**Kick-off: motorised slide-scanning microscope**

Our pathology imaging group digitises tissue slides by hand, one field at a time. Commercial scanners cost too much to put on every bench. We want a small brightfield microscope that scans and films a slide by itself. Our own workshop will build about twenty a year for the group and its partner laboratories.

**What it must do**
- Scan 35 x 20 mm of a standard 75 x 25 x 1 mm slide (5 g) in 5 minutes, unattended. Our stitching software accepts frames smeared by movement of up to 5 mm/s, and needs rows that overlap by a tenth.
- Let the user load the slide by hand, clear of the head.
- Raise the lens at least 15 mm above focus for cleaning.
- Never drive the lens into the slide or its holder, even after a wrong command or a failed switch.

**What it must take**
- Our stock objective: 10x, NA 0.25, RMS thread, shoulder 35 mm above the specimen, for a 160 mm tube.
- Our USB eyepiece camera: 23.2 mm barrel, 30 frames a second. With its own reducing lens and this objective it sees 0.72 x 0.54 mm.
- A 24 V DC adapter. The microscope may draw 4 W; the camera is fed by the computer.

**Limits**
- Bench space 400 mm deep and 250 mm wide with everything that moves anywhere in its travel, leads and their plugs aside.
- Mass below 3 kg, since it moves between benches.
- Dry rooms at 15 to 30 °C.
- Circuit boards must come out without disturbing the optics.
- Parts and material below 700 euros a unit, camera and objective included.

Processes and suppliers are open. The workshop has hand tools and a small budget for tooling.

---

## What five minutes a slide asks

I lay the camera's long side across the rows. A step of 0.65 mm leaves a tenth of overlap, so 20 mm takes (20 − 0.72)/0.65 + 1, or 31 rows. Stopping for each picture would mean about 31 x 73 = 2,260 stops at 0.13 s each. Running at 5 mm/s takes 31 x 7 = 217 s and leaves 83 s for row steps. Frames then lie 5/30 = 0.17 mm apart in a field of 0.54.

Depth of field is about 0.55/0.25² = 8.8 µm, so focus steps must be well below that. The slide weighs nothing that matters; friction, switches and the optics' weight set the forces.

## Which part moves, and where the column stands

| Choice | Taken | Loses |
|---|---|---|
| Scan | Slide moves, head and lamp stand still | Moving head: lamp and lens would need two carriages in step, under and over the slide |
| Stack | Fast X on top, moving 0.23 kg | X below would also carry Y's rails, screw and motor |
| Frame | One column behind | Bridge in line with the lens: the stage sweeps 217 mm, and two 20 mm columns make 257, over 250 |
| Boards | In column and base | A 70 mm board laid flat beside the sweep makes 287; behind the column, 425 |

X travels 80 mm. That covers the specimen and brings the slide's rear end 10 mm ahead of the head. The stage's rear edge reaches 110 mm behind the lens, so the column's face stands at 125. Y travels 30 mm.

## Three axes from one small motor

A 42 mm direct-drive stepper can use the whole 4 W standing still. I take three 28 mm geared steppers: 5 V, 1:64, 15 rpm at most, 0.028 N m behind the driver. They are also cheap. A guide drags about 0.7 N and a switch asks 0.8 N.

- **X: rack and pinion.** A 2 mm screw at 15 rpm gives 0.5 mm/s, or 70 s a row. Fifteen teeth of module 0.8 give 37.7 mm a turn, so 5 mm/s needs 8 rpm. Force is 0.028 x 0.9/0.006 = 4.2 N, 3.5 rated, against 2 x 0.7 + 0.8 = 2.2 N.
- **Y: Tr8 x 2 screw.** A row step takes 1.3 s, and the screw holds its place unpowered. It gives 0.028 x 2π x 0.35/0.002 = 31 N against 2.2. An Oldham coupling takes up offset, and two 625 bearings take thrust and tilt.
- **Z: rack and pinion behind 5:1 gears.** A 12-tooth pinion straight on the motor would step 30.2/2,048 = 15 µm, more than the depth of field. With 5:1 a full step is 2.9 µm. A screw would also focus, but with the rack the whole optics unit draws out forwards after four carriage screws. I estimate 13 N with warm coils; homing asks 5.5 N: 3 of weight, 0.7 of drag, 0.8 for the switch and 1 for the camera's lead.

## Straight travel from printed plates

Miniature profile rails give the straightness that prints lack: two size 9 for Y, two size 12 for X, one size 12 for Z. The pairs stand 120 mm apart, which leaves room for the lamp's lens between them. One rail of each pair lies against a datum. The other is screwed down through the stage as it is run along, so it finds its own line.

## Light through a moving stack

A white LED, an opal diffuser and a 20 mm lens of 25 mm focal length stand on the axis. The cone's half angle is about 17.5°, so the window under the slide widens by 25° a side. It is 22.5 mm wide at the slide, which keeps 22 mm fully lit and leaves a 1.25 mm ledge under each long edge.

## Keeping the lens off the slide

An arm of the tube's saddle runs in a window of the head's core, whose edges are the hard stops. On the lower one the lens stands 5.5 mm over the slide and 1.1 over the clips. A stalled motor and the optics' weight press with 26 N. That gives 26 x 42/(7 x 8²/6) = 15 MPa in the arm and bends it by about 0.7 mm. Printed flat, PLA bears about 50 MPa, which also covers a sharp root that doubles the stress.

## Twenty a year: printed, with metal where it pays

Moulds don't pay at this volume, and a frame of machined plates would eat the 700 euros. A solid print of the column alone would weigh 2.5 kg, so frame prints are shells with 2 mm walls, ribs and bosses.

| Pieces | Material | Process and what it asks |
|---|---|---|
| Pedestal, base, covers, head, stage plates, nut block, bearing cap, condenser ring, tube saddle | PLA | Filament printing; seats on the bed or as top faces |
| Pinions, wheel, X bracket, screw housing, Z mount, gearbox foot | PETG | Filament printing, for the drives' warmth; bearing seats reamed afterwards |
| Optical tube, objective ring | Aluminium 6061 | Turned; threads and camera socket need it |
| Focus shaft | Stainless 303 | Turned, flats milled |
| Nut bar | Stainless 304 | Laser-cut, tapped |
| Slide clips | Spring stainless 301 | Laser-cut, bent |
| Four kinds of circuit board | FR4 | Assembled |

Bought: rails, motors, screw, coupling, bearings, switches, lenses and fasteners. Brass inserts take the M3 screws in prints. Metal pieces and boards are ordered out; the workshop needs a printer and reamers, still to be priced against its tooling budget.

## Supply leads that can't be swapped

24 V enters at the rear through a fuse and a switch to a fixed 5 V converter. Its 24 V plug has three ways and the 5 V lead four, and neither fits another's socket. The X motor's leads hang in a free loop. Its switch leads are tied at the bracket and again in the base, so they don't flex at the solder. Z leads run down through the head's core, and the camera's lead leaves upwards.

## Building and opening it

Pedestal and base come first, then the fixed plate with lens and Y drive, then the stages from below upwards. The head is built separately and lowered on. Controller, converter and Z driver lie on a tray that drops out of the pedestal's floor. The Y driver is reached through the base's cover, and the X driver sits on the base's front.

## Check against the brief

| Target | Verdict |
|---|---|
| 35 x 20 mm in 5 min | Not shown yet: 217 + 30 x 1.3 = 256 s leaves 44 s for turns and for keeping focus, which must be worked out and timed |
| Slide loaded clear of the head | Met, 10 mm ahead of it |
| Lens raised 15 mm | Met, 18.5 |
| Lens never hits slide or holder | Slide met, 4.8 mm left at a stall; clips open and to be tested, about 0.4 left, less the prints' height errors. The lower stop must become adjustable and the arm 10 mm high, which halves its bend |
| Objective and camera fit | Met: RMS ring, 160 mm tube, 23.2 mm socket |
| 24 V, 4 W | Met by calculation: (3 x 0.16 + 0.1) A x 5 V = 2.9 W, or 3.9 W if the converter is only 75% efficient |
| 400 x 250 mm | Met: 355 x 217 |
| Below 3 kg | Met, 2.26 |
| 15 to 30 °C, dry | Warm running of motors and prints to be tested |
| Boards out, optics untouched | Met, with the microscope laid on its side for those reached from below |
| 700 euros | Not costed, so open until every piece is priced; printing, small motors and a single condenser lens serve it |

Weak spots that stay open:
- No axis has an encoder, so lost steps show only at the next homing, where the software must flag the scan. Z must home first, upwards.
- The condenser can't be centred or focused.
- Focus lies only about 1.2 mm above the lower stop, so a specimen that sits lower than that can't be reached until the stop is adjustable.
- There is no separate stop button; the rear switch cuts all drives. I have to ask the group whether that is enough.

design.py (build123d, millimetres) builds the pieces and their assembly, and ends with product, the parts list, where each made piece names the folder of its shop programs. Its other words: bodies: what moves as one, the first standing still; joins: how the copies of a body hold; joints: a tree, each at 0 in the pose drawn; stops: copies that meet at the end of a range; couples: gears, screws, belts and cables; followers: pushed along until they touch; cables: drawn only; order: each copy with the way it comes from, and how far; show: about six seconds of the product at work; yearly: how many are made in a year; spec: the ratings, loads, sizes and flows of such a product; drives: what moves each axis; tools: tool points with their payload; unit: two parts of one bought reducer or screw. Part 1 of 3:

FILE: design.py
"""Continuous-scan slide microscope. Origin: the table under the optical axis; +x is the front, -y the X motor's side."""
import math

from build123d import *


# ---- Printing and fastening
WALL = 2  # walls and decks of the hollow prints
GAP = 0.2  # push fit between prints
LEAD_IN = 0.5
CLEAR = 3.4  # M3 clearance hole
SINK_D, SINK = 6.2, 4  # counterbore for an ISO 4762 M3 head
INSERT_D, INSERT_L, INSERT_HOLE = 4, 5, 7  # M3 heat-set insert and the depth of its hole
BOSS = 9  # round an insert
PILOT, PILOT_BOSS = 1.7, 5.4  # for 2.2 tapping screws
BIG_PILOT = 2.3  # for 2.9 tapping screws
DOWEL_D, DOWEL_L = 3, 10
NUT_FLATS, WASHER_T = 5.5, 0.5  # M3
GRIP = 0.02
PCB = 1.6

# ---- Base, pedestal and cap
WIDTH = 150
BASE_FRONT, BASE_REAR, BASE_H = 75, -125, 40
FOOT_L, FOOT_H = 80, 19
FOOT_FRONT = BASE_REAR + FOOT_L
FOOT_SCREWS = [(x, y) for x in (-110, -57) for y in (-61, 61)]
FOOT_SINK = 6
COVER_T, COVER_SEAT, COVER_UP = 2, 4, 0.5  # the two floor covers: plate, pad under a screw, height over the table
TRAY_SCREWS = [(x, y) for x in (-43, 43) for y in (-68, 68)]
TIE_AT, TIE_SPAN, TIE_H = (62, 11.2, 9.5), 10, 4.7  # cable tie behind the notch
COLUMNS = [(x, y) for x in (-40, 40) for y in (-65, 65)]  # fixed plate above, cover below
BASE_DOWELS = [(0, -67), (0, 67)]
NOTCH_Y, NOTCH_W, NOTCH_H = 12, 16, 8  # wires leave under the front wall
SPARE_DRIVER_AT, SPARE_HOLE = (55.5, 22), 2.5  # four empty holes in the front wall, on a driver's pattern
PEDESTAL_L, PEDESTAL_H, CAP_H = 100, 135, 20
PEDESTAL_X = BASE_REAR - PEDESTAL_L / 2
PEDESTAL_REAR = BASE_REAR - PEDESTAL_L
CAP_SCREWS = [(x, y) for x in (-34, 34) for y in (-61, 61)]
CAP_PAD = 5  # under the core's screws
CABLE_DOOR = 30  # from pedestal to base

# ---- Head
HEAD_Z = PEDESTAL_H + CAP_H
HEAD_REAR, HEAD_FRONT, HEAD_W = -182, 18, 80
PLATE_T, PLATE_H, TOP_H = 10, 137, 18
TOP_Z = HEAD_Z + PLATE_H
INNER = HEAD_W / 2 - PLATE_T
CUT_OUT_X = -19  # centre of the top's round cut-out
HEAD_COLUMNS = [-172 + 54 * i for i in range(3)]
HEAD_ROWS = [10, PLATE_H / 2, PLATE_H - 10]
HEAD_SINK_D = 6.8
BUTTRESS_TOP = 4
CORE_FRONT = -56
POST = 8  # depth of the core's posts and the top's lugs
CORE_SCREWS = [(-212, -33), (-212, 33), (-137, -20), (-137, 20)]
CORE_DOWELS = [(-218, 0), (-134, 0)]
SILL_FRONT, SILL_H, SILL_RIB_Y = -206, 8, 22  # the buttress's solid foot, which takes the rear screws
CORE_H = 109  # its front wall
DUCT_X, DUCT_D = -152, 16  # cable way through core and cap

# ---- Miniature profile guides, sizes 12 and 9, long carriages
GUIDE_12 = dict(w=12, h=8, waist=10, pitch=25, sink=4.5, top=13, gap=3, wide=27, long=45.4, block=32.4, bx=20, by=20, deep=3.5, length=150)
GUIDE_9 = dict(w=9, h=6.5, waist=7.4, pitch=20, sink=3.5, top=10, gap=2, wide=20, long=39.9, block=29.9, bx=16, by=15, deep=3, length=100)
SEAL, SEAL_SCREW, SEAL_HEAD = 1.8, 1.4, (2.4, 0.6)  # end seal, and the two screws through seal and cap
RAIL_SPAN = 120
RAIL_12_SCREWS = [(k - 2.5) * GUIDE_12["pitch"] for k in range(6)]
RAIL_9_SCREWS = [(k - 2) * GUIDE_9["pitch"] for k in range(5)]
# The first rail of a pair lies against a datum; the second finds its place as the stage is run along it, and is screwed down through the stage.
Y_DATUM_H, Y_ACCESS = 1.2, (-24, 24)  # shoulder beside the rear Y rail; holes in the carrier over the front one
X_DATUM, X_DATUM_UP, X_ACCESS = (-25, 25), 2, -30  # two pins beside the near X rail; hole in the rack plate over the far one

# ---- 28 mm geared stepper
CAN_D, CAN_H, CAN_OFFSET = 28, 19, 8
EAR_PITCH, EAR_W, EAR_T, EAR_HOLE = 35, 7, 0.8, 4.2
SHAFT_D, SHAFT_L, FLATS, FLATS_L = 5, 10, 3, 6
SHAFT_BOSS_D, SHAFT_BOSS_H = 9, 1.5
WIRE_COVER_W, WIRE_COVER_OUT, LEADS_DOWN = 14.6, 17, 4.5

# ---- Lever microswitch, 13 x 6
SWITCH_L, SWITCH_H, SWITCH_T, SWITCH_BELOW, SWITCH_PITCH = 12.8, 6.5, 5.8, 1.5, 6.5
LEVER_HINGE, LEVER_L, LEVER_LIFT, LEVER_W = (-5.4, 5.3), 10.8, 12.5, 3.2
SWITCH_PRESSED, SWITCH_SET = 6.1, 1  # lever over the holes at the hard stop: it trips at 6.4 and bottoms at 5.8, so slots set it by 1 each way
TAG_X, TAG_L = 5.08, 3.5
SWITCH_PILOT, SWITCH_SLOT = 1.3, 2  # for 1.6 screws

# ---- Travel from the pose as drawn
Y_OFF, X_OFF = 6, -20  # where the stages' middles stand
Y_RANGE = [-15 - Y_OFF, 15 - Y_OFF]
X_RANGE = [-15, 65]
Z_RANGE = [-1.5, 18.5]  # on its lower stop the objective clears the clips by 1.1

# ---- Screw drive of Y; along its axis from the motor's face
SCREW_D, SCREW_ROOT, SCREW_LEAD, SCREW_L = 8, 6, 2, 60  # Tr8 x 2
COUPLING_D, COUPLING_HUB, COUPLING_DISC, COUPLING_TONGUE = 12, 6, 4, (3, 1.8)  # Oldham; it takes 0.5 of offset
COUPLING_Z, COUPLING_L = SHAFT_L - COUPLING_HUB, 2 * COUPLING_HUB + COUPLING_DISC
COUPLING_SCREWS = [COUPLING_HUB / 2, COUPLING_L - COUPLING_HUB / 2]
SHIM_D, SHIM_T, JOURNAL_FLAT = 8, 1, 2
BEARING_D, BEARING_W, BEARING_LAND = 16, 5, 8.5  # 625; a pair in one seat holds the screw against tilt
BEARING_Z = COUPLING_Z + COUPLING_L + SHIM_T
BEARING_CAP_T, BEARING_CAP_SCREW = 3, 12.5
HOUSING_W, HOUSING_BACK, HOUSING_TOP, HOUSING_L, HOUSING_BORE = 43, 13, 10.5, BEARING_Z + 2 * BEARING_W, 13.5
HOUSING_SCREW_X, HOUSING_SCREW_Z, HOUSING_FLANGE, HOUSING_KEY = 13, 16, 9, (4, 1.6)
NUT_FLANGE_D, NUT_FLANGE_T, NUT_D, NUT_L, NUT_PCD = 22, 3.5, 10.2, 10, 16
NUT_SEAT, NUT_FLOAT, NUT_KEY_HOLE = 10.4, 0.5, 5  # the nut block's thickness; the nut's play each way until its screws are tightened

# ---- Fixed plate and Y axis
FIXED_REAR, FIXED_H = -85, 26
FIXED_UNDERCUT = (2, 3)
FIXED_RIM = 15.5
FIXED_SEAT = 6  # under the screw heads
CHANNEL_W, Y_SEAT = 14, 18
RECESS_W, RECESS_H, RECESS_DEEP = 44, 7, 3.2
Y_SCREW_X, Y_MOTOR_Y = 28, -40
Y_SCREW_Z = BASE_H + WALL + HOUSING_BACK
Y_NUT_Y, NUT_BLOCK_W, NUT_BLOCK_SCREW = 24, 28, 9
Y_SWITCH_X = 19.5
Y_SWITCH_Y = Y_NUT_Y + NUT_SEAT + Y_RANGE[1] + SWITCH_PRESSED
Y_WIRE_HOLE = (Y_SWITCH_X, Y_SWITCH_Y + 11)

# ---- Lamp and condenser
LAMP_Z, LAMP_BORE, LAMP_SCREW = 15, 12, 11.5
DIFFUSER_Z, DIFFUSER_D, DIFFUSER_T = 24, 15, 2  # the lamp well's bore above it is the aperture stop
LENS_Z, LENS_D, LENS_EDGE, LENS_BULGE, LENS_CLEAR = 88, 20, 1.6, 4.7, 18  # its focus lies on the specimen, which it lights at NA 0.3
RING_T, RING_SCREW = 2, 15

# ---- Y stage
STAGE = 150
CARRIER_Z = BASE_H + Y_SEAT + GUIDE_9["top"]
CARRIER_T, MID_H = 5.5, 14.5
MID_Z = CARRIER_Z + CARRIER_T
X_RAIL_Z = MID_Z + MID_H
MID_SCREWS = [(x, y) for x in (-69, 69) for y in (-70.5, 0, 70.5)]
MID_SINK = 3.4
MID_CLEAR = 3.6  # ISO 273 coarse: the corner screws stand 197 apart in two prints
MID_WINDOW = (39, 56)  # round the condenser
PEG_X, PEG_Y, PEG_L, PEG_W, PEG_DOWN = -15, 35, 8, 6, 6

# ---- X stage
RACK_PLATE_W, RACK_PLATE_H, STAGE_GAP = 149, 19, 1
RACK_PLATE_Z = X_RAIL_Z + STAGE_GAP
MODULE, TEETH, SHIFT, PRESSURE, BACKLASH = 0.8, 15, 0.2, 20, 0.12
RACK_Y, RACK_T = -81, 4  # reference line, from the plate's middle
TAB_L, TAB_W, TAB_H, TAB_OUT = 5, 5, 26, 86.5
PINION_H, PINION_SKIRT, PINION_GLUE = 8, 1, 0.1
X_MOTOR_X, X_MOTOR_Z = 13, 99
X_SHAFT_Y = Y_OFF + RACK_Y - MODULE * (TEETH / 2 + SHIFT)
BRACKET_W, BRACKET_OUT, BRACKET_H, BRACKET_MOUTH = 46, 30, 21, 26
BRACKET_TOP = X_MOTOR_Z - EAR_T
BRACKET_SCREW_X, BRACKET_SCREW_Z, BRACKET_SEAT = 7, 82, 2.5
BRACKET_SLOT, BRACKET_EAR = 6, 5.5
BRACKET_RELIEF = 0.5  # room for the rack plate
MESH_SET = 0.8  # a motor can back off from its rack by half the teeth's working depth, and then meets a stop
NUT_BAR, NUT_BAR_R, NUT_BAR_SUNK = (EAR_PITCH + EAR_W, 12, 3), 1.5, 2.2  # under the X motor
MID_NEAR = Y_OFF - STAGE / 2
X_SWITCH_X = X_OFF - STAGE / 2 + TAB_L + X_RANGE[1] + SWITCH_PRESSED
X_SWITCH_Z = 91
EYE_Y, EYE_Z, EYE_H, EYE_SLOT = -89, 88, 6, (2, 3.5)  # the switch's leads are tied to an eye on the bracket's rear face
EYE_X, SWITCH_WIRE_D = X_MOTOR_X - BRACKET_W / 2 - EYE_SLOT[0], 0.8  # the inside of the eye's bar
HOLDER_W, HOLDER_H, HOLDER_WINDOW = 100, 10, (75, 22.5)  # the window leaves a ledge under each long edge of the slide
WINDOW_FLARE, RACK_FRAME_H = 25, 7  # it widens down through holder and rack plate, clear of the condenser's cone
HOLDER_Z = RACK_PLATE_Z + RACK_PLATE_H
HOLDER_SCREWS = [(x, y) for x in (-62.5, 62.5) for y in (-25.5, 25.5)]
HOLDER_SPARE = [*[(x, y) for x in (-50, 50) for y in (-25.5, 25.5)], (-62.5, 0), (62.5, 0), (-28, -32), (28, -32)]
POSTS = [(28, 32), (-28, 37)]
CLIP_ANGLES = [-57, -68]  # on the label, and across the slide's bare rear end; the 42 mm between them stay free for specimen and cover glass
SLIDE, SLIDE_AT = (75, 25, 1), (21, 0)  # standard microscope slide
SLIDE_Z = HOLDER_Z + HOLDER_H
POST_H = 5  # the clips pass under the objective over all its travel
CLIP_T, CLIP_W, CLIP_TIP_W, CLIP_R, CLIP_HOLE = 0.4, 8, 5, 2, 3.2
CLIP_FLAT, CLIP_DOWN, CLIP_UP, CLIP_TOE = 21, 13, 35, 10  # the rear clip sinks into the empty window, and its toe still opens 1.9 to a slide from the near side and 1.5 from the front

# ---- Optics and Z axis
TUBE_L, TUBE_D = 160, 28  # standard tube length, from the objective's shoulder to the socket's rim
TUBE_BORE = 22  # drawn tube 28 x 3
EYEPIECE_D, EYEPIECE_BORE, EYEPIECE_DEEP = 23.2, 23.25, 25  # ISO 10937 socket, 23.2 F8 after anodising, for h8 barrels
PARFOCAL, RMS_D, RMS_PITCH, RMS_L = 35, 20.32, 0.7056, 4.5  # short objective of the 185 series; RMS thread, 36 to the inch
RMS_CORE, RMS_RING_L, RMS_RING_EDGE = 19.6, 6, 0.3
TUBE_Z = SLIDE_Z + SLIDE[2] + PARFOCAL
CAMERA_H, CAMERA_NOSE = 24, 20
REDUCER_D, REDUCER_EDGE, REDUCER_BULGE = 19, 1.5, 3  # the camera's 0.5x lens, f 32
REDUCER_SEAT, REDUCER_ROOM = 14.5, 1.85  # from the camera's shoulder down to the lens's seat, and on to its retaining ring
CAMERA_SCREW, CAMERA_SCREW_ANGLE = 6, 205
CAMERA_PLUG_X, CAMERA_PLUG, USB_B = -2, (10, 15, 21), (7.3, 8, 9)
Z_CARRIAGE_Z, Z_RAIL_Z = 233, 235
Z_RAIL_Y = INNER - GUIDE_12["top"]
Z_RAIL_SCREWS = RAIL_12_SCREWS[:-1]  # the top hole lies beside the camera's barrel and stays empty
Z_STUD_X, Z_STUD_Z, STUD_PITCH = -32, 234, 35  # the two studs on the near plate
Z_SLOT_X, Z_SLOT = -33, 7
Z_PINION_X, Z_TEETH, Z_SHIFT, Z_BACKLASH = -24, 12, 0.3, 0.04  # the rack's pinion, level with the middle of the studs
Z_RACK_X = Z_PINION_X + MODULE * (Z_TEETH / 2 + Z_SHIFT)  # reference line
Z_RACK_Y = (-1, 8)
ARM_Z, ARM_H, ARM_Y, ARM_TAIL = 208, 8, 10, CORE_FRONT - 4  # the saddle's arm runs in a window of the core, between the two stops
Z_SWITCH_Y = 17.5
Z_SWITCH_Z = ARM_Z + ARM_H + Z_RANGE[1] + SWITCH_PRESSED

# ---- Focus gearbox, 5:1. Origin: the focus shaft's axis on the motor's face; +x is down, +y points to the rack and +z to the near plate
Z_MOTOR_Y, Z_MOTOR_ANGLE = -12, -8  # the motor's face; its shaft lies under the wheel, and so far round that the can clears the rack
WHEEL_TEETH, WHEEL_T, WHEEL_HUB, WHEEL_BACKLASH = 60, 4, 10, 0.16
Z_RATIO, Z_CENTRES = WHEEL_TEETH / Z_TEETH, MODULE * (WHEEL_TEETH + Z_TEETH) / 2
Z_MOTOR_AT = (Z_CENTRES * math.cos(math.radians(Z_MOTOR_ANGLE)), Z_CENTRES * math.sin(math.radians(Z_MOTOR_ANGLE)))
MOUNT_T, MOUNT_BOSS_D, MOUNT_BOSS_H, PINION_ROOM = 5, 17, 9, 13
FLANGED_D, FLANGED_W, FLANGED_RIM, FLANGED_LANDS = 11, 5, (12.5, 1), (6.9, 9.4)  # F685ZZ
FLANGED_SEAT, FLANGED_LEAD_IN = FLANGED_D - 0.03, 0.3  # a light press
WHEEL_Z, Z_PINION_Z = MOUNT_T + FLANGED_RIM[1] + SHIM_T, -MOUNT_BOSS_H - FLANGED_RIM[1] - SHIM_T  # the gears' inner faces
FOCUS_SHAFT_D, FOCUS_FLATS_L = SHAFT_D - 0.01, PINION_H - PINION_SKIRT
FOCUS_SHAFT_L = WHEEL_Z - Z_PINION_Z + 2 * PINION_H - 0.5  # the wheel meets its shim 0.5 before the shoulder of its flats
PILLAR_R, PILLAR_ANGLES, PILLAR_SUNK = 31, (16, 170, 230), 1
PILLARS = [(PILLAR_R * math.cos(math.radians(a)), PILLAR_R * math.sin(math.radians(a))) for a in PILLAR_ANGLES]
GEARBOX_H, GEARBOX_FOOT_T, GEARBOX_FOOT_L, GEARBOX_FOOT_FRONT = Z_MOTOR_Y + INNER, 6, 74, 15
STUDS, STUD_L = [(s * STUD_PITCH / 2, Z_STUD_X - Z_PINION_X) for s in (-1, 1)], 20
Z_WIRE_HOLES = [(Z_MOTOR_Y + LEADS_DOWN, Z_STUD_Z - Z_MOTOR_AT[0]), (Z_SWITCH_Y, Z_SWITCH_Z + 13)]

# ---- Boards: size, holes, and each socket as (x, y, angle, ways)
BOARD_HOLE = 2.4
DRIVER, DRIVER_HOLES = (35, 32), [(x, y) for x in (-14.5, 14.5) for y in (-13, 13)]
DRIVER_MOTOR, DRIVER_INPUT = (7.5, 1, 90, 5), (-12, -1, 90, 6)
X_DRIVER_AT, X_DRIVER_OFF = (-47.5, 22), 3
Y_DRIVER_AT, Z_DRIVER_AT = (-20, -38), (PEDESTAL_X, 53)
CONTROLLER, CONTROLLER_HOLES = (70, 76), [(x, y) for x in (-31, 31) for y in (-34, 34)]
CONTROLLER_AT = (-186, -7)
SUPPLY_WAYS = 4  # only the 5 V lead has four-way plugs, so it fits no socket of lamp, switch or motor
CONTROLLER_SOCKETS = {"x": (28, -20, 90, 6), "y": (28, 0, 90, 6), "z": (28, 20, 90, 6),
                      "x limit": (16, 31, 0, 2), "y limit": (4, 31, 0, 2), "z limit": (-8, 31, 0, 2),
                      "lamp": (14, -31, 0, 2), "supply": (-16, -31, 0, SUPPLY_WAYS)}
LAMP_BOARD, LAMP_BOARD_Y, LAMP_SOCKET = (16, 46), 7, (0, 24, 0, 2)
LAMP_HOLES = [(0, -LAMP_SCREW), (0, LAMP_SCREW)]
CONVERTER, CONVERTER_HOLES, CONVERTER_AT = (58, 21), [(x, y) for x in (-16.5, 16.5) for y in (-7, 7)], (PEDESTAL_X, -60)
CONVERTER_SOCKETS = {"in": (-24.5, 0, 90, 3), "out": (24.5, 0, 90, SUPPLY_WAYS)}  # the 24 V plug has three ways, and fits no 5 V socket
STAND = 5  # height of the boards' bosses
TRAY_BOARDS_Z = COVER_UP + COVER_T + STAND
XH_PITCH, XH_H, XH_PLUG_TOP = 2.5, 7, 10  # JST XH
HEADER_PITCH, HEADER_PIN, HEADER_H, HEADER_PLUG = 2.54, 0.64, 2.5, 14  # Molex SL, 0.1 inch
SHROUD, SHROUD_KEY = (17.7, 5.1, 11), (7.6, 4.05)  # the plug's latch enters a pocket on one side, so it fits one way only
FUSE_TAB, ROCKER_TAB, RECEPTACLE_L = (2.8, 0.5), (4.8, 0.8), 14  # flat push-on tabs
FUSE_TABS, ROCKER_TABS = [(0, y, -26) for y in (0, 4)], [(x, 0, -12.5) for x in (0, 7)]
PANEL_Z, JACK_Y, FUSE_Y, ROCKER_Y, PANEL_HOLE = 60, -45, -15, 20, 12.2  # rear wall
ROCKER_CUT, USB_DOOR, USB_DOOR_Z = (19.4, 13), (18, 16), 6

CUT = Mode.SUBTRACT
UP, DOWN, FRONT, REAR, FAR, NEAR = (0, 0, 1), (0, 0, -1), (1, 0, 0), (-1, 0, 0), (0, 1, 0), (0, -1, 0)
STANDING = (Align.CENTER, Align.CENTER, Align.MIN)
HANGING = (Align.CENTER, Align.CENTER, Align.MAX)


# ---- Features that the pieces share
def facing(point, way, across=None):
    """A place at point whose z axis looks along way."""
    return Plane(origin=point, x_dir=across, z_dir=way).location


def block(x0, x1, y0, y1, z0, z1, mode=Mode.ADD):
    with Locations(((x0 + x1) / 2, (y0 + y1) / 2, (z0 + z1) / 2)):
        Box(abs(x1 - x0), abs(y1 - y0), abs(z1 - z0), mode=mode)


def slab(length, width, z0, z1, mode=Mode.ADD, at=(0, 0)):
    with Locations((*at, z0)):
        Box(length, width, z1 - z0, align=STANDING, mode=mode)


def posts(points, d, z0, z1, mode=Mode.ADD):
    with Locations(*[(x, y, z0) for x, y in points]):
        Cylinder(d / 2, z1 - z0, align=STANDING, mode=mode)


def pads(points, side, z0, z1):
    """Square bosses."""
    with Locations(*[(x, y, z0) for x, y in points]):
        Box(side, side, z1 - z0, align=STANDING)


def bores(points, way, d, depth):
    """Holes that go in at points, on a face that looks along way."""
    with Locations(*[facing(p, way) for p in points]):
        Cylinder(d / 2, depth, align=HANGING, mode=CUT)


def slots(points, way, along, d, depth, length=2 * SWITCH_SET):
    """Holes drawn out along a direction."""
    with BuildSketch(*[Plane(origin=p, x_dir=along, z_dir=way) for p in points]) as sketch:
        SlotCenterToCenter(length, d)
    extrude(sketch.sketch, amount=-depth, mode=CUT)


def lead_in(points, way, d, size=LEAD_IN):
    with Locations(*[facing(p, way) for p in points]):
        Cone(d / 2, d / 2 + size, size, align=HANGING, mode=CUT)


def sunk_holes(points, way, through, sink=SINK, d=SINK_D, clear=CLEAR):
    bores(points, way, clear, through)
    bores(points, way, d, sink)


def outline(plane, points):
    with BuildSketch(plane) as sketch:
        with BuildLine():
            Polyline(*points, close=True)
        make_face()
    return sketch.sketch


def prism(plane, points, start, end, mode=Mode.ADD):
    """The polygon, drawn out from start to end along the plane's normal."""
    extrude(outline(plane.offset(start), points), amount=end - start, dir=plane.z_dir, mode=mode)


def gabled(plane, u, v0, width, height, start, end):
    """An opening in an upright wall with a 45 degree roof, which prints without support."""
    w = width / 2
    prism(plane, [(u - w, v0), (u + w, v0), (u + w, v0 + height), (u, v0 + height + w), (u - w, v0 + height)], start, end, CUT)


def tray(length, width, height):
    """A plate that is hollow from below."""
    slab(length, width, 0, height)
    slab(length - 2 * WALL, width - 2 * WALL, 0, height - WALL, CUT)


def window(length, width, height, at=(0, 0), foot=0):
    """An opening through a tray, walled from foot upward."""
    slab(length + 2 * WALL, width + 2 * WALL, foot, height, at=at)
    slab(length, width, 0, height, CUT, at)


def light_window(foot, top, under_slide):
    """A length of the flared opening for the light, in an upright frame whose foot lies so far under the slide."""
    length, width = (side + 2 * under_slide * math.tan(math.radians(WINDOW_FLARE)) for side in HOLDER_WINDOW)
    slab(length + 2 * WALL, width + 2 * WALL, foot, top)
    with BuildSketch(Plane.XY.offset(foot)) as sketch:
        Rectangle(length, width)
    extrude(sketch.sketch, amount=top - foot, taper=WINDOW_FLARE, mode=CUT)


def floor_cover(x0, x1, screws):
    """A plate between the side walls, thickened where it is countersunk."""
    side = WIDTH / 2 - WALL - GAP
    block(x0 + GAP, x1 - GAP, -side, side, 0, COVER_T)
    posts(screws, BOSS, 0, COVER_SEAT)
    with Locations(*[facing(p, DOWN) for p in at_height(screws, 0)]):
        CounterSinkHole(CLEAR / 2, 6.72 / 2, counter_sink_angle=90)


def turned(points):
    """A solid of revolution about z from (r, z) points."""
    revolve(outline(Plane.XZ, points), axis=Axis.Z)


def at_height(points, z):
    return [(x, y, z) for x, y in points]


def shifted(points, dx, dy=0):
    return [(x + dx, y + dy) for x, y in points]


def carriage_holes(guide):
    return [(a * guide["bx"] / 2, b * guide["by"] / 2) for a in (-1, 1) for b in (-1, 1)]


RAILS = (-RAIL_SPAN / 2, RAIL_SPAN / 2)
Y_RAIL_SCREWS = [(x, y) for x in RAILS for y in RAIL_9_SCREWS]
FAR_RAIL_SCREWS = RAIL_12_SCREWS[:4] + RAIL_12_SCREWS[5:]  # the rack plate always covers the fifth hole, which stays empty
X_RAIL_SCREWS = [(x, y) for y, row in zip(RAILS, (RAIL_12_SCREWS, FAR_RAIL_SCREWS)) for x in row]
X_DATUM_PINS = [(x, RAILS[0] + (GUIDE_12["w"] + DOWEL_D) / 2) for x in X_DATUM]
Y_CARRIAGE_SCREWS = [(x + b, a) for x in RAILS for a, b in carriage_holes(GUIDE_9)]
X_CARRIAGE_SCREWS = [(a, y + b) for y in RAILS for a, b in carriage_holes(GUIDE_12)]
Y_HOUSING_SCREWS = [(Y_SCREW_X + s * HOUSING_SCREW_X, Y_MOTOR_Y + HOUSING_SCREW_Z) for s in (-1, 1)]
NUT_BLOCK_SCREWS = [(Y_SCREW_X + s * NUT_BLOCK_SCREW, Y_NUT_Y + NUT_SEAT / 2 - Y_OFF) for s in (-1, 1)]
RING_SCREWS = [(-RING_SCREW, 0), (RING_SCREW, 0)]
PEDESTAL_BOSSES = [*shifted(CONTROLLER_HOLES, *CONTROLLER_AT), *shifted(DRIVER_HOLES, *Z_DRIVER_AT), *shifted(CONVERTER_HOLES, *CONVERTER_AT)]
EAR_LINE = [(s * EAR_PITCH / 2, 0) for s in (-1, 1)]
EARS = shifted(EAR_LINE, 0, -CAN_OFFSET)
SWITCH_HOLES = (-SWITCH_PITCH / 2, SWITCH_PITCH / 2)


# ---- Frame
def make_pedestal():
    """Origin: the middle of the tower's underside."""
    half, side, toe = PEDESTAL_L / 2, WIDTH / 2 - WALL, FOOT_FRONT - PEDESTAL_X
    foot_screws, seat = shifted(FOOT_SCREWS, -PEDESTAL_X), COVER_UP + COVER_SEAT
    with BuildPart() as pedestal:
        slab(PEDESTAL_L, WIDTH, 0, PEDESTAL_H)
        slab(PEDESTAL_L - 2 * WALL, WIDTH - 2 * WALL, 0, PEDESTAL_H, CUT)
        block(half, toe, -WIDTH / 2, WIDTH / 2, 0, FOOT_H)
        block(half, toe - WALL, -side, side, WALL, FOOT_H, CUT)
        block(toe - WALL, toe, -CABLE_DOOR, CABLE_DOOR, WALL, FOOT_H, CUT)
        gabled(Plane.YZ, 0, WALL, CABLE_DOOR, 12, half - WALL, half)
        for x, y in CAP_SCREWS:  # corbels for the cap's inserts
            wall, nose = math.copysign(side, y), y - math.copysign(BOSS / 2, y)
            prism(Plane.YZ, [(wall, PEDESTAL_H), (nose, PEDESTAL_H), (nose, PEDESTAL_H - 8), (wall, PEDESTAL_H - 28)], x - BOSS / 2, x + BOSS / 2)
        bores(at_height(CAP_SCREWS, PEDESTAL_H), UP, INSERT_D, INSERT_HOLE)
        posts(foot_screws, BOSS, WALL, FOOT_H)
        bores(at_height(foot_screws, FOOT_H), UP, INSERT_D, INSERT_HOLE)
        pads(TRAY_SCREWS, BOSS + 2, seat, seat + INSERT_HOLE)  # corner blocks for the board tray
        bores(at_height(TRAY_SCREWS, seat), DOWN, INSERT_D, INSERT_HOLE)
        bores([(-half, y, PANEL_Z) for y in (JACK_Y, FUSE_Y)], REAR, PANEL_HOLE, WALL)
        slab(2 * WALL, ROCKER_CUT[1], PANEL_Z - ROCKER_CUT[0] / 2, PANEL_Z + ROCKER_CUT[0] / 2, CUT, (-half, ROCKER_Y))
        slab(2 * WALL, USB_DOOR[0], USB_DOOR_Z, USB_DOOR_Z + USB_DOOR[1], CUT, (-half, CONTROLLER_AT[1]))
    return pedestal.part


def make_board_tray():
    """The pedestal's floor, which comes out downward with controller, converter and Z driver."""
    bosses = shifted(PEDESTAL_BOSSES, -PEDESTAL_X)
    with BuildPart() as board_tray:
        floor_cover(WALL - PEDESTAL_L / 2, PEDESTAL_L / 2 - WALL, TRAY_SCREWS)
        posts(bosses, PILOT_BOSS, COVER_T, COVER_T + STAND)
        bores(at_height(bosses, COVER_T + STAND), UP, PILOT, STAND + 1)
    return board_tray.part


def make_pedestal_cap():
    core_screws, dowels = shifted(CORE_SCREWS, -PEDESTAL_X), shifted(CORE_DOWELS, -PEDESTAL_X)
    inner_l, inner_w = PEDESTAL_L - 2 * (WALL + GAP), WIDTH - 2 * (WALL + GAP)
    with BuildPart() as cap:
        tray(PEDESTAL_L, WIDTH, CAP_H)
        for y in (-45, 45):  # ribs, whose ends reach down into the pedestal and centre the cap
            slab(PEDESTAL_L - 2 * WALL, WALL, 0, CAP_H, at=(0, y))
            for s in (-1, 1):
                prism(Plane.XZ, [(s * inner_l / 2, 0), (s * inner_l / 2, -3), (s * (inner_l / 2 - 1), -4), (s * (inner_l / 2 - 8), -4), (s * (inner_l / 2 - 8), 0)], y - WALL / 2, y + WALL / 2)
        slab(WALL, WIDTH - 2 * WALL, 0, CAP_H)
        for s in (-1, 1):
            prism(Plane.YZ, [(s * inner_w / 2, 0), (s * inner_w / 2, -3), (s * (inner_w / 2 - 1), -4), (s * (inner_w / 2 - 8), -4), (s * (inner_w / 2 - 8), 0)], -WALL / 2, WALL / 2)
        posts(CAP_SCREWS, BOSS + 1, 0, CAP_H)
        sunk_holes(at_height(CAP_SCREWS, CAP_H), UP, CAP_H)
        posts(core_screws, BOSS + 1, CAP_H - CAP_PAD, CAP_H)
        for x, y in core_screws[:2]:  # the rear pair holds the head down: its pads reach wall and rib
            block(WALL - PEDESTAL_L / 2, x + BOSS / 2 + 1, y - math.copysign(BOSS / 2 + 1, y), math.copysign(45, y), CAP_H - CAP_PAD, CAP_H)
        bores(at_height(core_screws, CAP_H), UP, CLEAR, CAP_PAD)
        posts(dowels, BOSS - 1, CAP_H - 8, CAP_H)
        bores(at_height(dowels, CAP_H), UP, DOWEL_D + GAP, DOWEL_L / 2)
        bores([(DUCT_X - PEDESTAL_X, 0, CAP_H)], UP, DUCT_D, WALL)
    return cap.part


def make_base():
    side, deck = WIDTH / 2 - WALL, BASE_H - WALL
    y_driver, x_driver = shifted(DRIVER_HOLES, *Y_DRIVER_AT), shifted(DRIVER_HOLES, *X_DRIVER_AT)
    with BuildPart() as base:
        block(BASE_REAR, BASE_FRONT, -WIDTH / 2, WIDTH / 2, 0, BASE_H)
        block(BASE_REAR + WALL, BASE_FRONT - WALL, -side, side, 0, deck, CUT)
        block(BASE_REAR, FOOT_FRONT, -WIDTH / 2, WIDTH / 2, 0, FOOT_H, CUT)
        block(BASE_REAR, BASE_REAR + WALL, -CABLE_DOOR / 2, CABLE_DOOR / 2, FOOT_H, deck - 6, CUT)
        for s in (-1, 1):  # tongues that find the foot's walls
            prism(Plane.YZ, [(s * side, deck), (s * side, FOOT_H), (s * (side - GAP), FOOT_H), (s * (side - GAP), FOOT_H - 3), (s * (side - 1.2), FOOT_H - 4),
                             (s * (side - 3), FOOT_H - 4), (s * (side - 3), deck)], BASE_REAR + 30, FOOT_FRONT - 30)
        posts(FOOT_SCREWS, BOSS + 1, FOOT_H, deck)
        sunk_holes(at_height(FOOT_SCREWS, BASE_H), UP, BASE_H - FOOT_H, FOOT_SINK)
        posts(COLUMNS, BOSS, COVER_UP + COVER_SEAT, deck)
        bores(at_height(COLUMNS, BASE_H), UP, INSERT_D, INSERT_HOLE)
        bores(at_height(COLUMNS, COVER_UP + COVER_SEAT), DOWN, INSERT_D, INSERT_HOLE)
        posts(BASE_DOWELS, BOSS - 1, BASE_H - 8, deck)
        bores(at_height(BASE_DOWELS, BASE_H), UP, DOWEL_D + GAP, DOWEL_L / 2)
        posts([(0, 0)], DIFFUSER_D + 2 * WALL, LAMP_Z, deck)  # lamp well
        slab(PILOT_BOSS, 2 * LAMP_SCREW, LAMP_Z, deck)
        posts(LAMP_HOLES, PILOT_BOSS, LAMP_Z, deck)
        bores([(0, 0, BASE_H)], UP, LAMP_BORE, BASE_H)
        bores([(0, 0, LAMP_Z)], DOWN, DIFFUSER_D + GAP, DIFFUSER_Z + DIFFUSER_T - LAMP_Z)
        lead_in([(0, 0, LAMP_Z)], DOWN, DIFFUSER_D + GAP)
        bores(at_height(LAMP_HOLES, LAMP_Z), DOWN, PILOT, STAND + 1)
        posts(y_driver, PILOT_BOSS, deck - STAND, deck)
        bores(at_height(y_driver, deck - STAND), DOWN, PILOT, STAND + 1)
        slab(CAN_D + 4, CAN_H + 4, deck, BASE_H, CUT, (Y_SCREW_X, Y_MOTOR_Y - CAN_H / 2))  # room for the Y motor and switch
        bores(at_height(Y_HOUSING_SCREWS, BASE_H), UP, 8, WALL)
        slab(14, 20, deck, BASE_H, CUT, (Y_SWITCH_X, Y_SWITCH_Y + 6))
        with Locations(*[facing((BASE_FRONT, y, z), FRONT) for y, z in x_driver]):  # bosses of the X driver
            Cone(PILOT_BOSS / 2 + 2.2, PILOT_BOSS / 2 - 0.3, X_DRIVER_OFF, align=STANDING)
        bores([(BASE_FRONT + X_DRIVER_OFF, y, z) for y, z in x_driver], FRONT, PILOT, X_DRIVER_OFF + WALL)
        bores([(BASE_FRONT, y, z) for y, z in shifted(DRIVER_HOLES, *SPARE_DRIVER_AT)], FRONT, SPARE_HOLE, WALL)
        slab(2 * WALL, NOTCH_W, 0, NOTCH_H, CUT, (BASE_FRONT, NOTCH_Y))
        tie_x, tie_y, tie_z = TIE_AT  # the leads from the notch are tied to this post
        slab(8, TIE_SPAN, tie_z - 3.75, deck, at=(tie_x, tie_y))
        bores([(tie_x, tie_y + TIE_SPAN / 2, tie_z)], FAR, 4, TIE_SPAN)
    return base.part


def make_bottom_cover():
    """Closes the base from below."""
    with BuildPart() as cover:
        floor_cover(FOOT_FRONT, BASE_FRONT - WALL, COLUMNS)
    return cover.part


def make_head_core():
    """Origin: on the optical axis at the head's underside."""
    slope = (HEAD_REAR - BUTTRESS_TOP - PEDESTAL_REAR) / PLATE_H
    hollow_h = (HEAD_REAR - PEDESTAL_REAR - 2 * WALL - 0.1) / slope
    post_h, sill_rear = HEAD_ROWS[1] + 7, PEDESTAL_REAR + WALL + 0.1 + slope * SILL_H
    with BuildPart() as core:
        prism(Plane.XZ, [(PEDESTAL_REAR, 0), (HEAD_REAR, 0), (HEAD_REAR, PLATE_H), (HEAD_REAR - BUTTRESS_TOP, PLATE_H)], -HEAD_W / 2, HEAD_W / 2)
        prism(Plane.XZ, [(sill_rear, SILL_H), (SILL_FRONT, SILL_H), (SILL_FRONT, 0), (HEAD_REAR - WALL, 0), (HEAD_REAR - WALL, hollow_h)], WALL - HEAD_W / 2, HEAD_W / 2 - WALL, CUT)
        for y in (-SILL_RIB_Y, SILL_RIB_Y):  # ribs from the sill to the buttress's front wall
            prism(Plane.XZ, [(sill_rear, 0), (HEAD_REAR, 0), (HEAD_REAR, 3 * SILL_H), (sill_rear + 2 * slope * SILL_H - 1, 3 * SILL_H), (sill_rear - 1, SILL_H)], y - WALL / 2, y + WALL / 2)
        block(HEAD_REAR, CORE_FRONT, -INNER, INNER, 0, WALL)
        block(CORE_FRONT - WALL, CORE_FRONT, -INNER, INNER, 0, CORE_H)
        for s in (-1, 1):  # posts for the side plates' inserts
            for x in HEAD_COLUMNS:
                block(x - BOSS / 2, x + BOSS / 2, s * (INNER - POST), s * INNER, 0, post_h)
            block(HEAD_REAR, HEAD_COLUMNS[0], s * (INNER - WALL), s * INNER, 0, post_h)
            block(HEAD_COLUMNS[-1], CORE_FRONT, s * (INNER - WALL), s * INNER, 0, CORE_H)
            block(HEAD_REAR, CORE_FRONT, s * (INNER - WALL), s * INNER, 0, 6)
            bores([(x, s * INNER, z) for x in HEAD_COLUMNS for z in HEAD_ROWS[:2]], (0, s, 0), INSERT_D, POST)
        posts(CORE_SCREWS[2:], BOSS + 2, 0, SILL_H)
        bores(at_height(CORE_SCREWS, 0), DOWN, INSERT_D, SILL_H)
        posts(CORE_DOWELS[1:], BOSS, 0, 7)
        bores(at_height(CORE_DOWELS, 0), DOWN, DOWEL_D + GAP, DOWEL_L / 2 + GAP)
        bores([(DUCT_X, 0, 0)], DOWN, DUCT_D, WALL)
        slots([(CORE_FRONT, Z_SWITCH_Y + d, Z_SWITCH_Z - HEAD_Z) for d in SWITCH_HOLES], FRONT, UP, SWITCH_SLOT, WALL)
        for y, z in Z_WIRE_HOLES:
            gabled(Plane.YZ, y, z - HEAD_Z - 5, 12, 6, CORE_FRONT - WALL, CORE_FRONT)
        block(CORE_FRONT - WALL, CORE_FRONT, ARM_Y - 1, Z_RAIL_Y + 1, ARM_Z + Z_RANGE[0] - HEAD_Z, ARM_Z + ARM_H + Z_RANGE[1] - HEAD_Z, CUT)
    return core.part


def make_near_side_plate():
    """Origin: on the outer face, beside the optical axis at the head's underside."""
    screws = [(x, 0, z) for x in HEAD_COLUMNS for z in HEAD_ROWS]
    with BuildPart() as plate:
        block(HEAD_REAR, HEAD_FRONT, 0, PLATE_T, 0, PLATE_H)
        block(HEAD_REAR + WALL, CORE_FRONT - 2 * WALL, WALL, PLATE_T, WALL, PLATE_H - WALL, CUT)  # pocket beside the core
        block(HEAD_REAR, CORE_FRONT, 0, PLATE_T, HEAD_ROWS[1] - WALL / 2, HEAD_ROWS[1] + WALL / 2)
        block(HEAD_COLUMNS[1] - WALL / 2, HEAD_COLUMNS[1] + WALL / 2, 0, PLATE_T, 0, PLATE_H)
        with Locations(*[facing(p, FAR) for p in screws]):
            Box(BOSS + 2, BOSS + 2, PLATE_T, align=STANDING)
        sunk_holes(screws, NEAR, PLATE_T, d=HEAD_SINK_D)
        sunk_holes([(a, 0, Z_CARRIAGE_Z - HEAD_Z + b) for a, b in carriage_holes(GUIDE_12)], NEAR, PLATE_T, 3, 6)
        slots([(Z_SLOT_X, 0, Z_STUD_Z - HEAD_Z + d) for d, _ in STUDS], NEAR, FRONT, CLEAR, PLATE_T, Z_SLOT)  # they set the focus pinion's mesh
    return plate.part


def make_far_side_plate():
    with BuildPart() as plate:
        add(make_near_side_plate())
        mirror(about=Plane.XZ, mode=Mode.REPLACE)
    return plate.part


def make_head_top():
    """Origin: on the optical axis, level with the side plates' upper edge."""
    z = HEAD_ROWS[2] - PLATE_H
    with BuildPart() as top:
        block(HEAD_REAR, HEAD_FRONT, -HEAD_W / 2, HEAD_W / 2, 0, TOP_H)
        block(HEAD_REAR + WALL, CUT_OUT_X - 8, WALL - HEAD_W / 2, HEAD_W / 2 - WALL, 0, TOP_H - WALL, CUT)
        posts([(CUT_OUT_X, 0)], 2 * (INNER + WALL), 0, TOP_H)
        posts([(CUT_OUT_X, 0)], 2 * INNER, 0, TOP_H, CUT)
        block(CUT_OUT_X, HEAD_FRONT, -INNER, INNER, 0, TOP_H, CUT)
        for s in (-1, 1):  # lugs between the side plates
            for x in HEAD_COLUMNS:
                prism(Plane.YZ, [(s * (INNER - POST), TOP_H - WALL), (s * (INNER - POST), z - 6), (s * (INNER - 1), z - 6), (s * INNER, z - 5), (s * INNER, TOP_H - WALL)],
                      x - BOSS / 2, x + BOSS / 2)
            bores([(x, s * INNER, z) for x in HEAD_COLUMNS], (0, s, 0), INSERT_D, POST)
    return top.part


# ---- Stage
def make_fixed_plate():
    """Origin: on the optical axis at its underside."""
    side, rim, lens = WIDTH / 2 - WALL, WIDTH / 2 - FIXED_RIM, LENS_Z - BASE_H
    front = BASE_FRONT - RECESS_DEEP - 1.2
    with BuildPart() as plate:
        block(FIXED_REAR, BASE_FRONT, -WIDTH / 2, WIDTH / 2, 0, FIXED_H)
        chamfer(plate.edges().group_by(Axis.Z)[0], *FIXED_UNDERCUT, reference=plate.faces().sort_by(Axis.Z)[0])
        bay = [(side, WALL), (side, FIXED_H - FIXED_RIM), (rim, FIXED_H - 1.5), (rim, FIXED_H)]  # open under the Y stage
        prism(Plane.YZ, bay + [(-y, z) for y, z in bay[::-1]], FIXED_REAR + WALL, BASE_FRONT - WALL, CUT)
        prism(Plane.XZ, [(FIXED_REAR + 1, FIXED_H), (-STAGE / 2 + 2, FIXED_H), (-STAGE / 2 + 2, FIXED_H - 1.5), (FIXED_REAR + 1, FIXED_H - 14)], -side, side)
        prism(Plane.XZ, [(BASE_FRONT - 1, FIXED_H), (front, FIXED_H), (front, FIXED_H - RECESS_H - 1), (BASE_FRONT - 1, FIXED_H - RECESS_H - 5)], -RECESS_W / 2 - WALL, RECESS_W / 2 + WALL)
        slab(2 * RECESS_DEEP, RECESS_W, FIXED_H - RECESS_H, FIXED_H, CUT, (BASE_FRONT, 0))
        for x in RAILS:
            bed = [(1.5, WALL), (1.5, Y_SEAT - 8), (CHANNEL_W / 2, Y_SEAT - 1.5), (CHANNEL_W / 2, Y_SEAT)]
            prism(Plane.XZ, [(x + u, z) for u, z in bed] + [(x - u, z) for u, z in bed[::-1]], -side, side)
            slab(CHANNEL_W, WIDTH, Y_SEAT, FIXED_H, CUT, (x, 0))
        block(RAILS[0] + GUIDE_9["w"] / 2, RAILS[0] + CHANNEL_W / 2, -GUIDE_9["length"] / 2, GUIDE_9["length"] / 2, Y_SEAT, Y_SEAT + Y_DATUM_H)
        pads(Y_RAIL_SCREWS, BOSS, WALL, Y_SEAT)
        bores(at_height(Y_RAIL_SCREWS, Y_SEAT), UP, INSERT_D, INSERT_HOLE)
        pads(COLUMNS, BOSS + 1, WALL, FIXED_H)
        sunk_holes(at_height(COLUMNS, FIXED_H), UP, FIXED_H, FIXED_H - FIXED_SEAT)
        pads(BASE_DOWELS, BOSS - 1, WALL, 7)
        bores(at_height(BASE_DOWELS, 0), DOWN, DOWEL_D + GAP, DOWEL_L / 2 + GAP)
        posts([(0, 0)], LENS_D + 2 * WALL, WALL, lens + LENS_EDGE)  # condenser tower
        ears = [(RING_SCREW + PILOT_BOSS / 2, lens + LENS_EDGE), (RING_SCREW + PILOT_BOSS / 2, lens - 5), (LENS_D / 2, lens - 13)]
        prism(Plane.XZ, ears + [(-x, z) for x, z in ears[::-1]], -PILOT_BOSS / 2, PILOT_BOSS / 2)
        bores([(0, 0, lens + LENS_EDGE)], UP, LENS_D + GAP, LENS_EDGE)
        lead_in([(0, 0, lens + LENS_EDGE)], UP, LENS_D + GAP)
        bores([(0, 0, lens)], UP, LENS_CLEAR, lens)
        bores(at_height(RING_SCREWS, lens + LENS_EDGE), UP, PILOT, STAND + 1)
        slab(CAN_D + 1, CAN_H + 1, 0, WALL, CUT, (Y_SCREW_X, Y_MOTOR_Y - CAN_H / 2))  # the Y motor hangs through the floor
        bores(at_height(Y_HOUSING_SCREWS, WALL), UP, CLEAR, WALL)
        block(Y_SCREW_X - HOUSING_KEY[0] / 2, Y_SCREW_X + HOUSING_KEY[0] / 2, Y_MOTOR_Y + 1, Y_MOTOR_Y + HOUSING_L, WALL, WALL + HOUSING_KEY[1])  # squares the housing
        bores([(Y_SCREW_X + s * NUT_PCD / 2, WIDTH / 2, Y_SCREW_Z - BASE_H) for s in (-1, 1)], FAR, NUT_KEY_HOLE, FIXED_RIM)  # a key reaches the nut's screws
        stop = Y_SCREW_X + NUT_FLANGE_D / 2 + LEAD_IN  # the nut block's two stops
        block(stop, stop + 6, Y_NUT_Y + Y_RANGE[0] - 5, Y_NUT_Y + Y_RANGE[0], WALL, 10)
        block(stop, stop + 6, Y_NUT_Y + NUT_SEAT + Y_RANGE[1], Y_NUT_Y + NUT_SEAT + Y_RANGE[1] + 5, WALL, 10)
        slots([(Y_SWITCH_X + d, Y_SWITCH_Y, 0) for d in SWITCH_HOLES], DOWN, FAR, SWITCH_SLOT, WALL)
        slab(14, 10, 0, WALL, CUT, Y_WIRE_HOLE)
    return plate.part

def make_condenser_ring():
    """Holds the lens down in its tower."""
    with BuildPart() as ring:
        with BuildSketch():
            Circle(LENS_D / 2 + WALL)
            SlotCenterToCenter(2 * RING_SCREW, PILOT_BOSS + 1)
            Circle(LENS_CLEAR / 2 + 0.3, mode=CUT)
        extrude(amount=RING_T)
        bores([(0, 0, 0)], DOWN, LENS_D + GAP, 0.8)  # the step meets the lens just inside its rim
        bores(at_height(RING_SCREWS, RING_T), UP, BOARD_HOLE, RING_T)
    return ring.part


def make_y_carrier():
    """The Y stage's lower layer, which joins the two carriages and the nut block."""
    x, y = RAIL_SPAN / 2 - 12, STAGE / 2 - 12
    nut_y = NUT_BLOCK_SCREWS[0][1]
    with BuildPart() as carrier:
        with BuildSketch():
            Rectangle(STAGE, STAGE)
            RectangleRounded(2 * x, 2 * y, 4, mode=CUT)
            with Locations((Y_SCREW_X - NUT_BLOCK_W / 2, nut_y)):
                Rectangle(2 * NUT_BLOCK_W - 10, 20, align=(Align.MIN, Align.CENTER))
        extrude(amount=CARRIER_T)
        bores(at_height(Y_CARRIAGE_SCREWS + NUT_BLOCK_SCREWS, CARRIER_T), UP, CLEAR, CARRIER_T)
        bores(at_height(MID_SCREWS, CARRIER_T), UP, INSERT_D, CARRIER_T)
        bores([(RAILS[1], y, CARRIER_T) for y in Y_ACCESS], UP, SINK_D, CARRIER_T)
    return carrier.part


def make_intermediate_plate():
    slot_l = X_RANGE[1] - X_RANGE[0] + PEG_L
    pad_z = BRACKET_SCREW_Z - MID_Z
    with BuildPart() as plate:
        tray(STAGE, STAGE, MID_H)
        for y in RAILS:  # a rib under each rail
            slab(STAGE, WALL, 0, MID_H, at=(0, y))
        window(*MID_WINDOW, MID_H, foot=SINK)  # the wall ends over the carrier's screw heads
        window(slot_l, PEG_W + 2, MID_H, (X_OFF + PEG_X + sum(X_RANGE) / 2, PEG_Y))
        pads(X_RAIL_SCREWS, BOSS, MID_H - INSERT_HOLE, MID_H)
        pads(X_DATUM_PINS, BOSS - 1, MID_H - DOWEL_L, MID_H)
        bores(at_height(X_DATUM_PINS, MID_H), UP, DOWEL_D + GAP, DOWEL_L - X_DATUM_UP + GAP)
        pads(MID_SCREWS, BOSS - GAP, 0, MID_H)
        slab(2 * BRACKET_SCREW_X + BOSS, POST, 0, MID_H, at=(X_MOTOR_X, POST / 2 - STAGE / 2))
        bores(at_height(X_RAIL_SCREWS, MID_H), UP, INSERT_D, INSERT_HOLE)
        sunk_holes(at_height(MID_SCREWS, MID_H), UP, MID_H, MID_SINK, clear=MID_CLEAR)
        bores([(X_MOTOR_X + s * BRACKET_SCREW_X, -STAGE / 2, pad_z) for s in (-1, 1)], NEAR, INSERT_D, POST)
    return plate.part


def rack_outline(first, last, mesh, line, back):
    """Straight flanks about a reference line; the teeth point away from back, and a gap stands at mesh, opposite the pinion as drawn."""
    pitch, lean = math.pi * MODULE, math.tan(math.radians(PRESSURE))
    root, tip, half = line + 1.25 * MODULE, line - MODULE, pitch / 4 - BACKLASH / 2
    points = [(first, back), (first, root)]
    for k in range(math.ceil((first - mesh) / pitch), math.floor((last - mesh) / pitch)):
        x = mesh + (k + 0.5) * pitch
        points += [(x - half - 1.25 * MODULE * lean, root), (x - half + MODULE * lean, tip), (x + half - MODULE * lean, tip), (x + half + 1.25 * MODULE * lean, root)]
    return points + [(last, root), (last, back)]


def make_rack_plate():
    h, seat, rear = RACK_PLATE_H, GUIDE_12["top"] - STAGE_GAP, -STAGE / 2
    with BuildPart() as plate:
        tray(STAGE, RACK_PLATE_W, h)
        for s in (-1, 1):
            slab(STAGE, WALL, 0, h, at=(0, s * (RAIL_SPAN / 2 - 16)))  # rib
            block(-17, 17, s * (RAIL_SPAN / 2 - 16), s * RACK_PLATE_W / 2, seat, h)  # the carriage's pad
            slab(GUIDE_12["long"] + 2, GUIDE_12["wide"] + 2, 0, seat, CUT, (0, s * RAIL_SPAN / 2))
            slab(STAGE, GUIDE_12["w"] + 2, 0, GUIDE_12["h"] - STAGE_GAP + 0.6, CUT, (0, s * RAIL_SPAN / 2))
        sunk_holes(at_height(X_CARRIAGE_SCREWS, h), UP, h)
        bores([(X_ACCESS, RAILS[1], h)], UP, SINK_D, WALL)
        light_window(h - RACK_FRAME_H, h, HOLDER_H + RACK_FRAME_H)
        posts(HOLDER_SCREWS, BOSS, h - 8, h)
        bores(at_height(HOLDER_SCREWS, h), UP, INSERT_D, 8)
        slab(PEG_L, PEG_W, -PEG_DOWN, h, at=(PEG_X, PEG_Y))  # runs between the stops
        block(PEG_X - PEG_L / 2, PEG_X + PEG_L / 2, PEG_Y, RAIL_SPAN / 2 - 16, 0, h)
        prism(Plane.XY, rack_outline(rear + TAB_L, STAGE / 2, X_MOTOR_X - X_OFF, RACK_Y, -RACK_PLATE_W / 2), h - RACK_T, h)
        block(rear, rear + TAB_L, -TAB_OUT, -RACK_PLATE_W / 2, h - RACK_T, h)  # the tab works the home switch
        block(rear, rear + TAB_L, -TAB_OUT, TAB_W - TAB_OUT, h - TAB_H, h)  # it bears 14 N across its tip, and the switch asks 0.8
        prism(Plane.YZ, [(-RACK_PLATE_W / 2, h - RACK_T), (TAB_W - TAB_OUT, h - RACK_T), (-RACK_PLATE_W / 2, h - RACK_T - 7)], rear, rear + TAB_L)  # gusset
    return plate.part


def make_slide_holder():
    with BuildPart() as holder:
        tray(STAGE, HOLDER_W, HOLDER_H)
        light_window(0, HOLDER_H, HOLDER_H)
        for s in (-1, 1):  # solid edge round the notches over the carriage screws
            slab(GUIDE_12["bx"] + 12, 5.5, 0, HOLDER_H, at=(0, s * (HOLDER_W / 2 - 2.75)))
        bores(at_height(X_CARRIAGE_SCREWS, HOLDER_H), UP, SINK_D, HOLDER_H)
        posts(HOLDER_SCREWS + POSTS, BOSS, 0, HOLDER_H)
        posts(HOLDER_SPARE, 7, 0, HOLDER_H)
        bores(at_height(HOLDER_SCREWS + HOLDER_SPARE, HOLDER_H), UP, CLEAR, HOLDER_H)
        bores(at_height(POSTS, HOLDER_H), UP, INSERT_D, HOLDER_H)
    return holder.part


def make_x_motor_bracket():
    """Origin: on the intermediate plate's side, level with the seat of the motor's ears."""
    can_y, z = X_SHAFT_Y - CAN_OFFSET - MID_NEAR, BRACKET_SCREW_Z - BRACKET_TOP
    slot_y, switch_x, switch_z = can_y - 1.5, X_SWITCH_X - X_MOTOR_X, X_SWITCH_Z - BRACKET_TOP
    with BuildPart() as bracket:
        block(-BRACKET_W / 2, BRACKET_W / 2, -BRACKET_OUT, 0, -BRACKET_H, 0)
        block(switch_x - 3.5, 0, -BRACKET_EAR, 0, switch_z - 7, 0)  # ear for the home switch
        stage_top = X_RAIL_Z - BRACKET_TOP
        prism(Plane.YZ, [(0, stage_top), (-BRACKET_RELIEF, stage_top + 1), (-BRACKET_RELIEF, 0), (0, 0)], -2 * BRACKET_W, BRACKET_W, CUT)
        slots([(0, can_y, 0)], UP, FAR, CAN_D + 2 * GAP, BRACKET_H, MESH_SET)  # the motor's pocket; the lips of its mouth are the stop
        block(-BRACKET_MOUTH / 2, BRACKET_MOUTH / 2, -BRACKET_OUT, can_y, -BRACKET_H, 0, CUT)
        slots(at_height(shifted(EAR_LINE, 0, slot_y), 0), UP, FAR, CLEAR, BRACKET_H, BRACKET_SLOT)  # they set the mesh
        slab(NUT_BAR[0] + 3 * GAP, NUT_BAR[1] + 2 * MESH_SET, -BRACKET_H, NUT_BAR_SUNK - BRACKET_H, CUT, (0, can_y))  # the nut bar's seat
        slots([(s * BRACKET_SCREW_X, 0, z) for s in (-1, 1)], FAR, FRONT, CLEAR, 10)  # the whole bracket shifts to set the switch
        slots([(s * BRACKET_SCREW_X, -BRACKET_SEAT, z) for s in (-1, 1)], FAR, FRONT, SINK_D, 10)
        bores([(switch_x, 0, switch_z + d) for d in SWITCH_HOLES], FAR, SWITCH_PILOT, BRACKET_EAR)
        face, bar, eye_y, half = -BRACKET_W / 2, EYE_X - X_MOTOR_X, EYE_Y - MID_NEAR, EYE_SLOT[1] / 2  # eye for a cable tie
        low, high = (EYE_Z - BRACKET_TOP + s * EYE_H / 2 for s in (-1, 1))
        block(bar - WALL, bar, eye_y - half, eye_y + half, low, high)
        for y in (eye_y - half, eye_y + half + WALL):
            prism(Plane.XZ, [(face, low), (face, high + EYE_SLOT[0] + WALL), (bar - WALL, high), (bar - WALL, low)], -y, WALL - y)
    return bracket.part


def make_nut_bar():
    """Takes both of the X motor's screws, so it can't turn, and spreads their pull over the bracket."""
    with BuildPart() as bar:
        with BuildSketch():
            RectangleRounded(*NUT_BAR[:2], NUT_BAR_R)
        extrude(amount=NUT_BAR[2])
        bores(at_height(EAR_LINE, NUT_BAR[2]), UP, 3, NUT_BAR[2])
    return bar.part


def spur_gear(teeth, shift, backlash, width=PINION_H, phase=0):
    """Involute teeth; the shaft's two flats carry the torque, and epoxy in the bore, keeps it in place."""
    alpha, pitch_r = math.radians(PRESSURE), MODULE * teeth / 2
    base_r, tip_r, root_r = pitch_r * math.cos(alpha), pitch_r + MODULE * (1 + shift), pitch_r - MODULE * (1.25 - shift)
    thick = MODULE * (math.pi / 2 + 2 * shift * math.tan(alpha)) - backlash

    def flank(r, side, k):
        pressure = math.acos(min(base_r / r, 1))
        turn = math.radians(90 + phase + 360 * k / teeth) + side * (thick / (2 * pitch_r) + math.tan(alpha) - alpha - math.tan(pressure) + pressure)
        return r * math.cos(turn), r * math.sin(turn)

    foot_r = max(base_r, root_r)
    radii = [foot_r + (tip_r - foot_r) * i / 4 for i in range(5)]
    with BuildPart() as gear:
        with BuildSketch():
            with BuildLine():
                for k in range(teeth):
                    for side in (-1, 1):
                        Spline(*[flank(r, side, k) for r in radii])
                        if root_r < foot_r:
                            Line(flank(root_r, side, k), flank(foot_r, side, k))
                    RadiusArc(flank(tip_r, -1, k), flank(tip_r, 1, k), -tip_r)
                    RadiusArc(flank(root_r, 1, k), flank(root_r, -1, k + 1), -root_r)
            make_face()
        extrude(amount=width)
        if width < PINION_H:
            posts([(0, 0)], WHEEL_HUB, width, PINION_H)
        with BuildSketch():
            Circle((SHAFT_D + PINION_GLUE) / 2)
            Rectangle(2 * SHAFT_D, FLATS + PINION_GLUE, mode=Mode.INTERSECT)
        extrude(amount=PINION_H, mode=CUT)
        bores([(0, 0, 0)], DOWN, SHAFT_D + GAP, PINION_SKIRT)
        lead_in([(0, 0, 0)], DOWN, SHAFT_D + GAP)
    return gear.part


def make_pinion():
    return spur_gear(TEETH, SHIFT, BACKLASH)


def make_z_pinion():
    """One sits on the Z motor, and one runs in the focus rack."""
    return spur_gear(Z_TEETH, Z_SHIFT, Z_BACKLASH)


def make_focus_wheel():
    """Its shift cancels the pinion's, and a gap meets the pinion's tooth as drawn."""
    return spur_gear(WHEEL_TEETH, -Z_SHIFT, WHEEL_BACKLASH, WHEEL_T, Z_MOTOR_ANGLE * (1 + 1 / Z_RATIO) + 180 / WHEEL_TEETH)


CLIP_SLOPE = (POST_H - SLIDE[2] - (2 * CLIP_R + CLIP_T) * (1 - math.cos(math.radians(CLIP_DOWN)))) / math.sin(math.radians(CLIP_DOWN))  # the straight that reaches the slide
CLIP_SLOPE_X = CLIP_FLAT + (CLIP_R + CLIP_T / 2) * math.sin(math.radians(CLIP_DOWN))


def make_slide_clip():
    """A leaf spring. Origin: the underside of its eye."""
    down, mid_r = math.radians(CLIP_DOWN), CLIP_R + CLIP_T / 2
    knee, ankle, toe = CLIP_SLOPE_X, CLIP_SLOPE_X + CLIP_SLOPE * math.cos(down), math.radians(CLIP_UP - CLIP_DOWN)
    round_from = ankle + mid_r * (math.sin(down) + math.sin(toe)) + (CLIP_TOE - CLIP_TIP_W / 2) * math.cos(toe)
    with BuildPart() as clip:
        with BuildSketch(Plane.XZ):
            with BuildLine():
                leg = Line((-CLIP_W / 2, CLIP_T / 2), (CLIP_FLAT, CLIP_T / 2))
                leg = JernArc(leg @ 1, leg % 1, mid_r, -CLIP_DOWN)
                leg = PolarLine(leg @ 1, CLIP_SLOPE, -CLIP_DOWN)
                leg = JernArc(leg @ 1, leg % 1, mid_r, CLIP_UP)
                PolarLine(leg @ 1, CLIP_TOE, CLIP_UP - CLIP_DOWN)
            trace(line_width=CLIP_T)
        extrude(amount=CLIP_W / 2, both=True)
        with BuildSketch():
            edge = [(0, CLIP_W / 2), (knee, CLIP_W / 2), (ankle, CLIP_TIP_W / 2), (round_from, CLIP_TIP_W / 2)]
            Polygon(*[(x, -y) for x, y in edge], *edge[::-1], align=None)
            Circle(CLIP_W / 2)
            with Locations((round_from, 0)):
                Ellipse(CLIP_TIP_W / 2 * math.cos(toe), CLIP_TIP_W / 2)
            Circle(CLIP_HOLE / 2, mode=CUT)
        extrude(amount=2 * POST_H, both=True, mode=Mode.INTERSECT)
    return clip.part
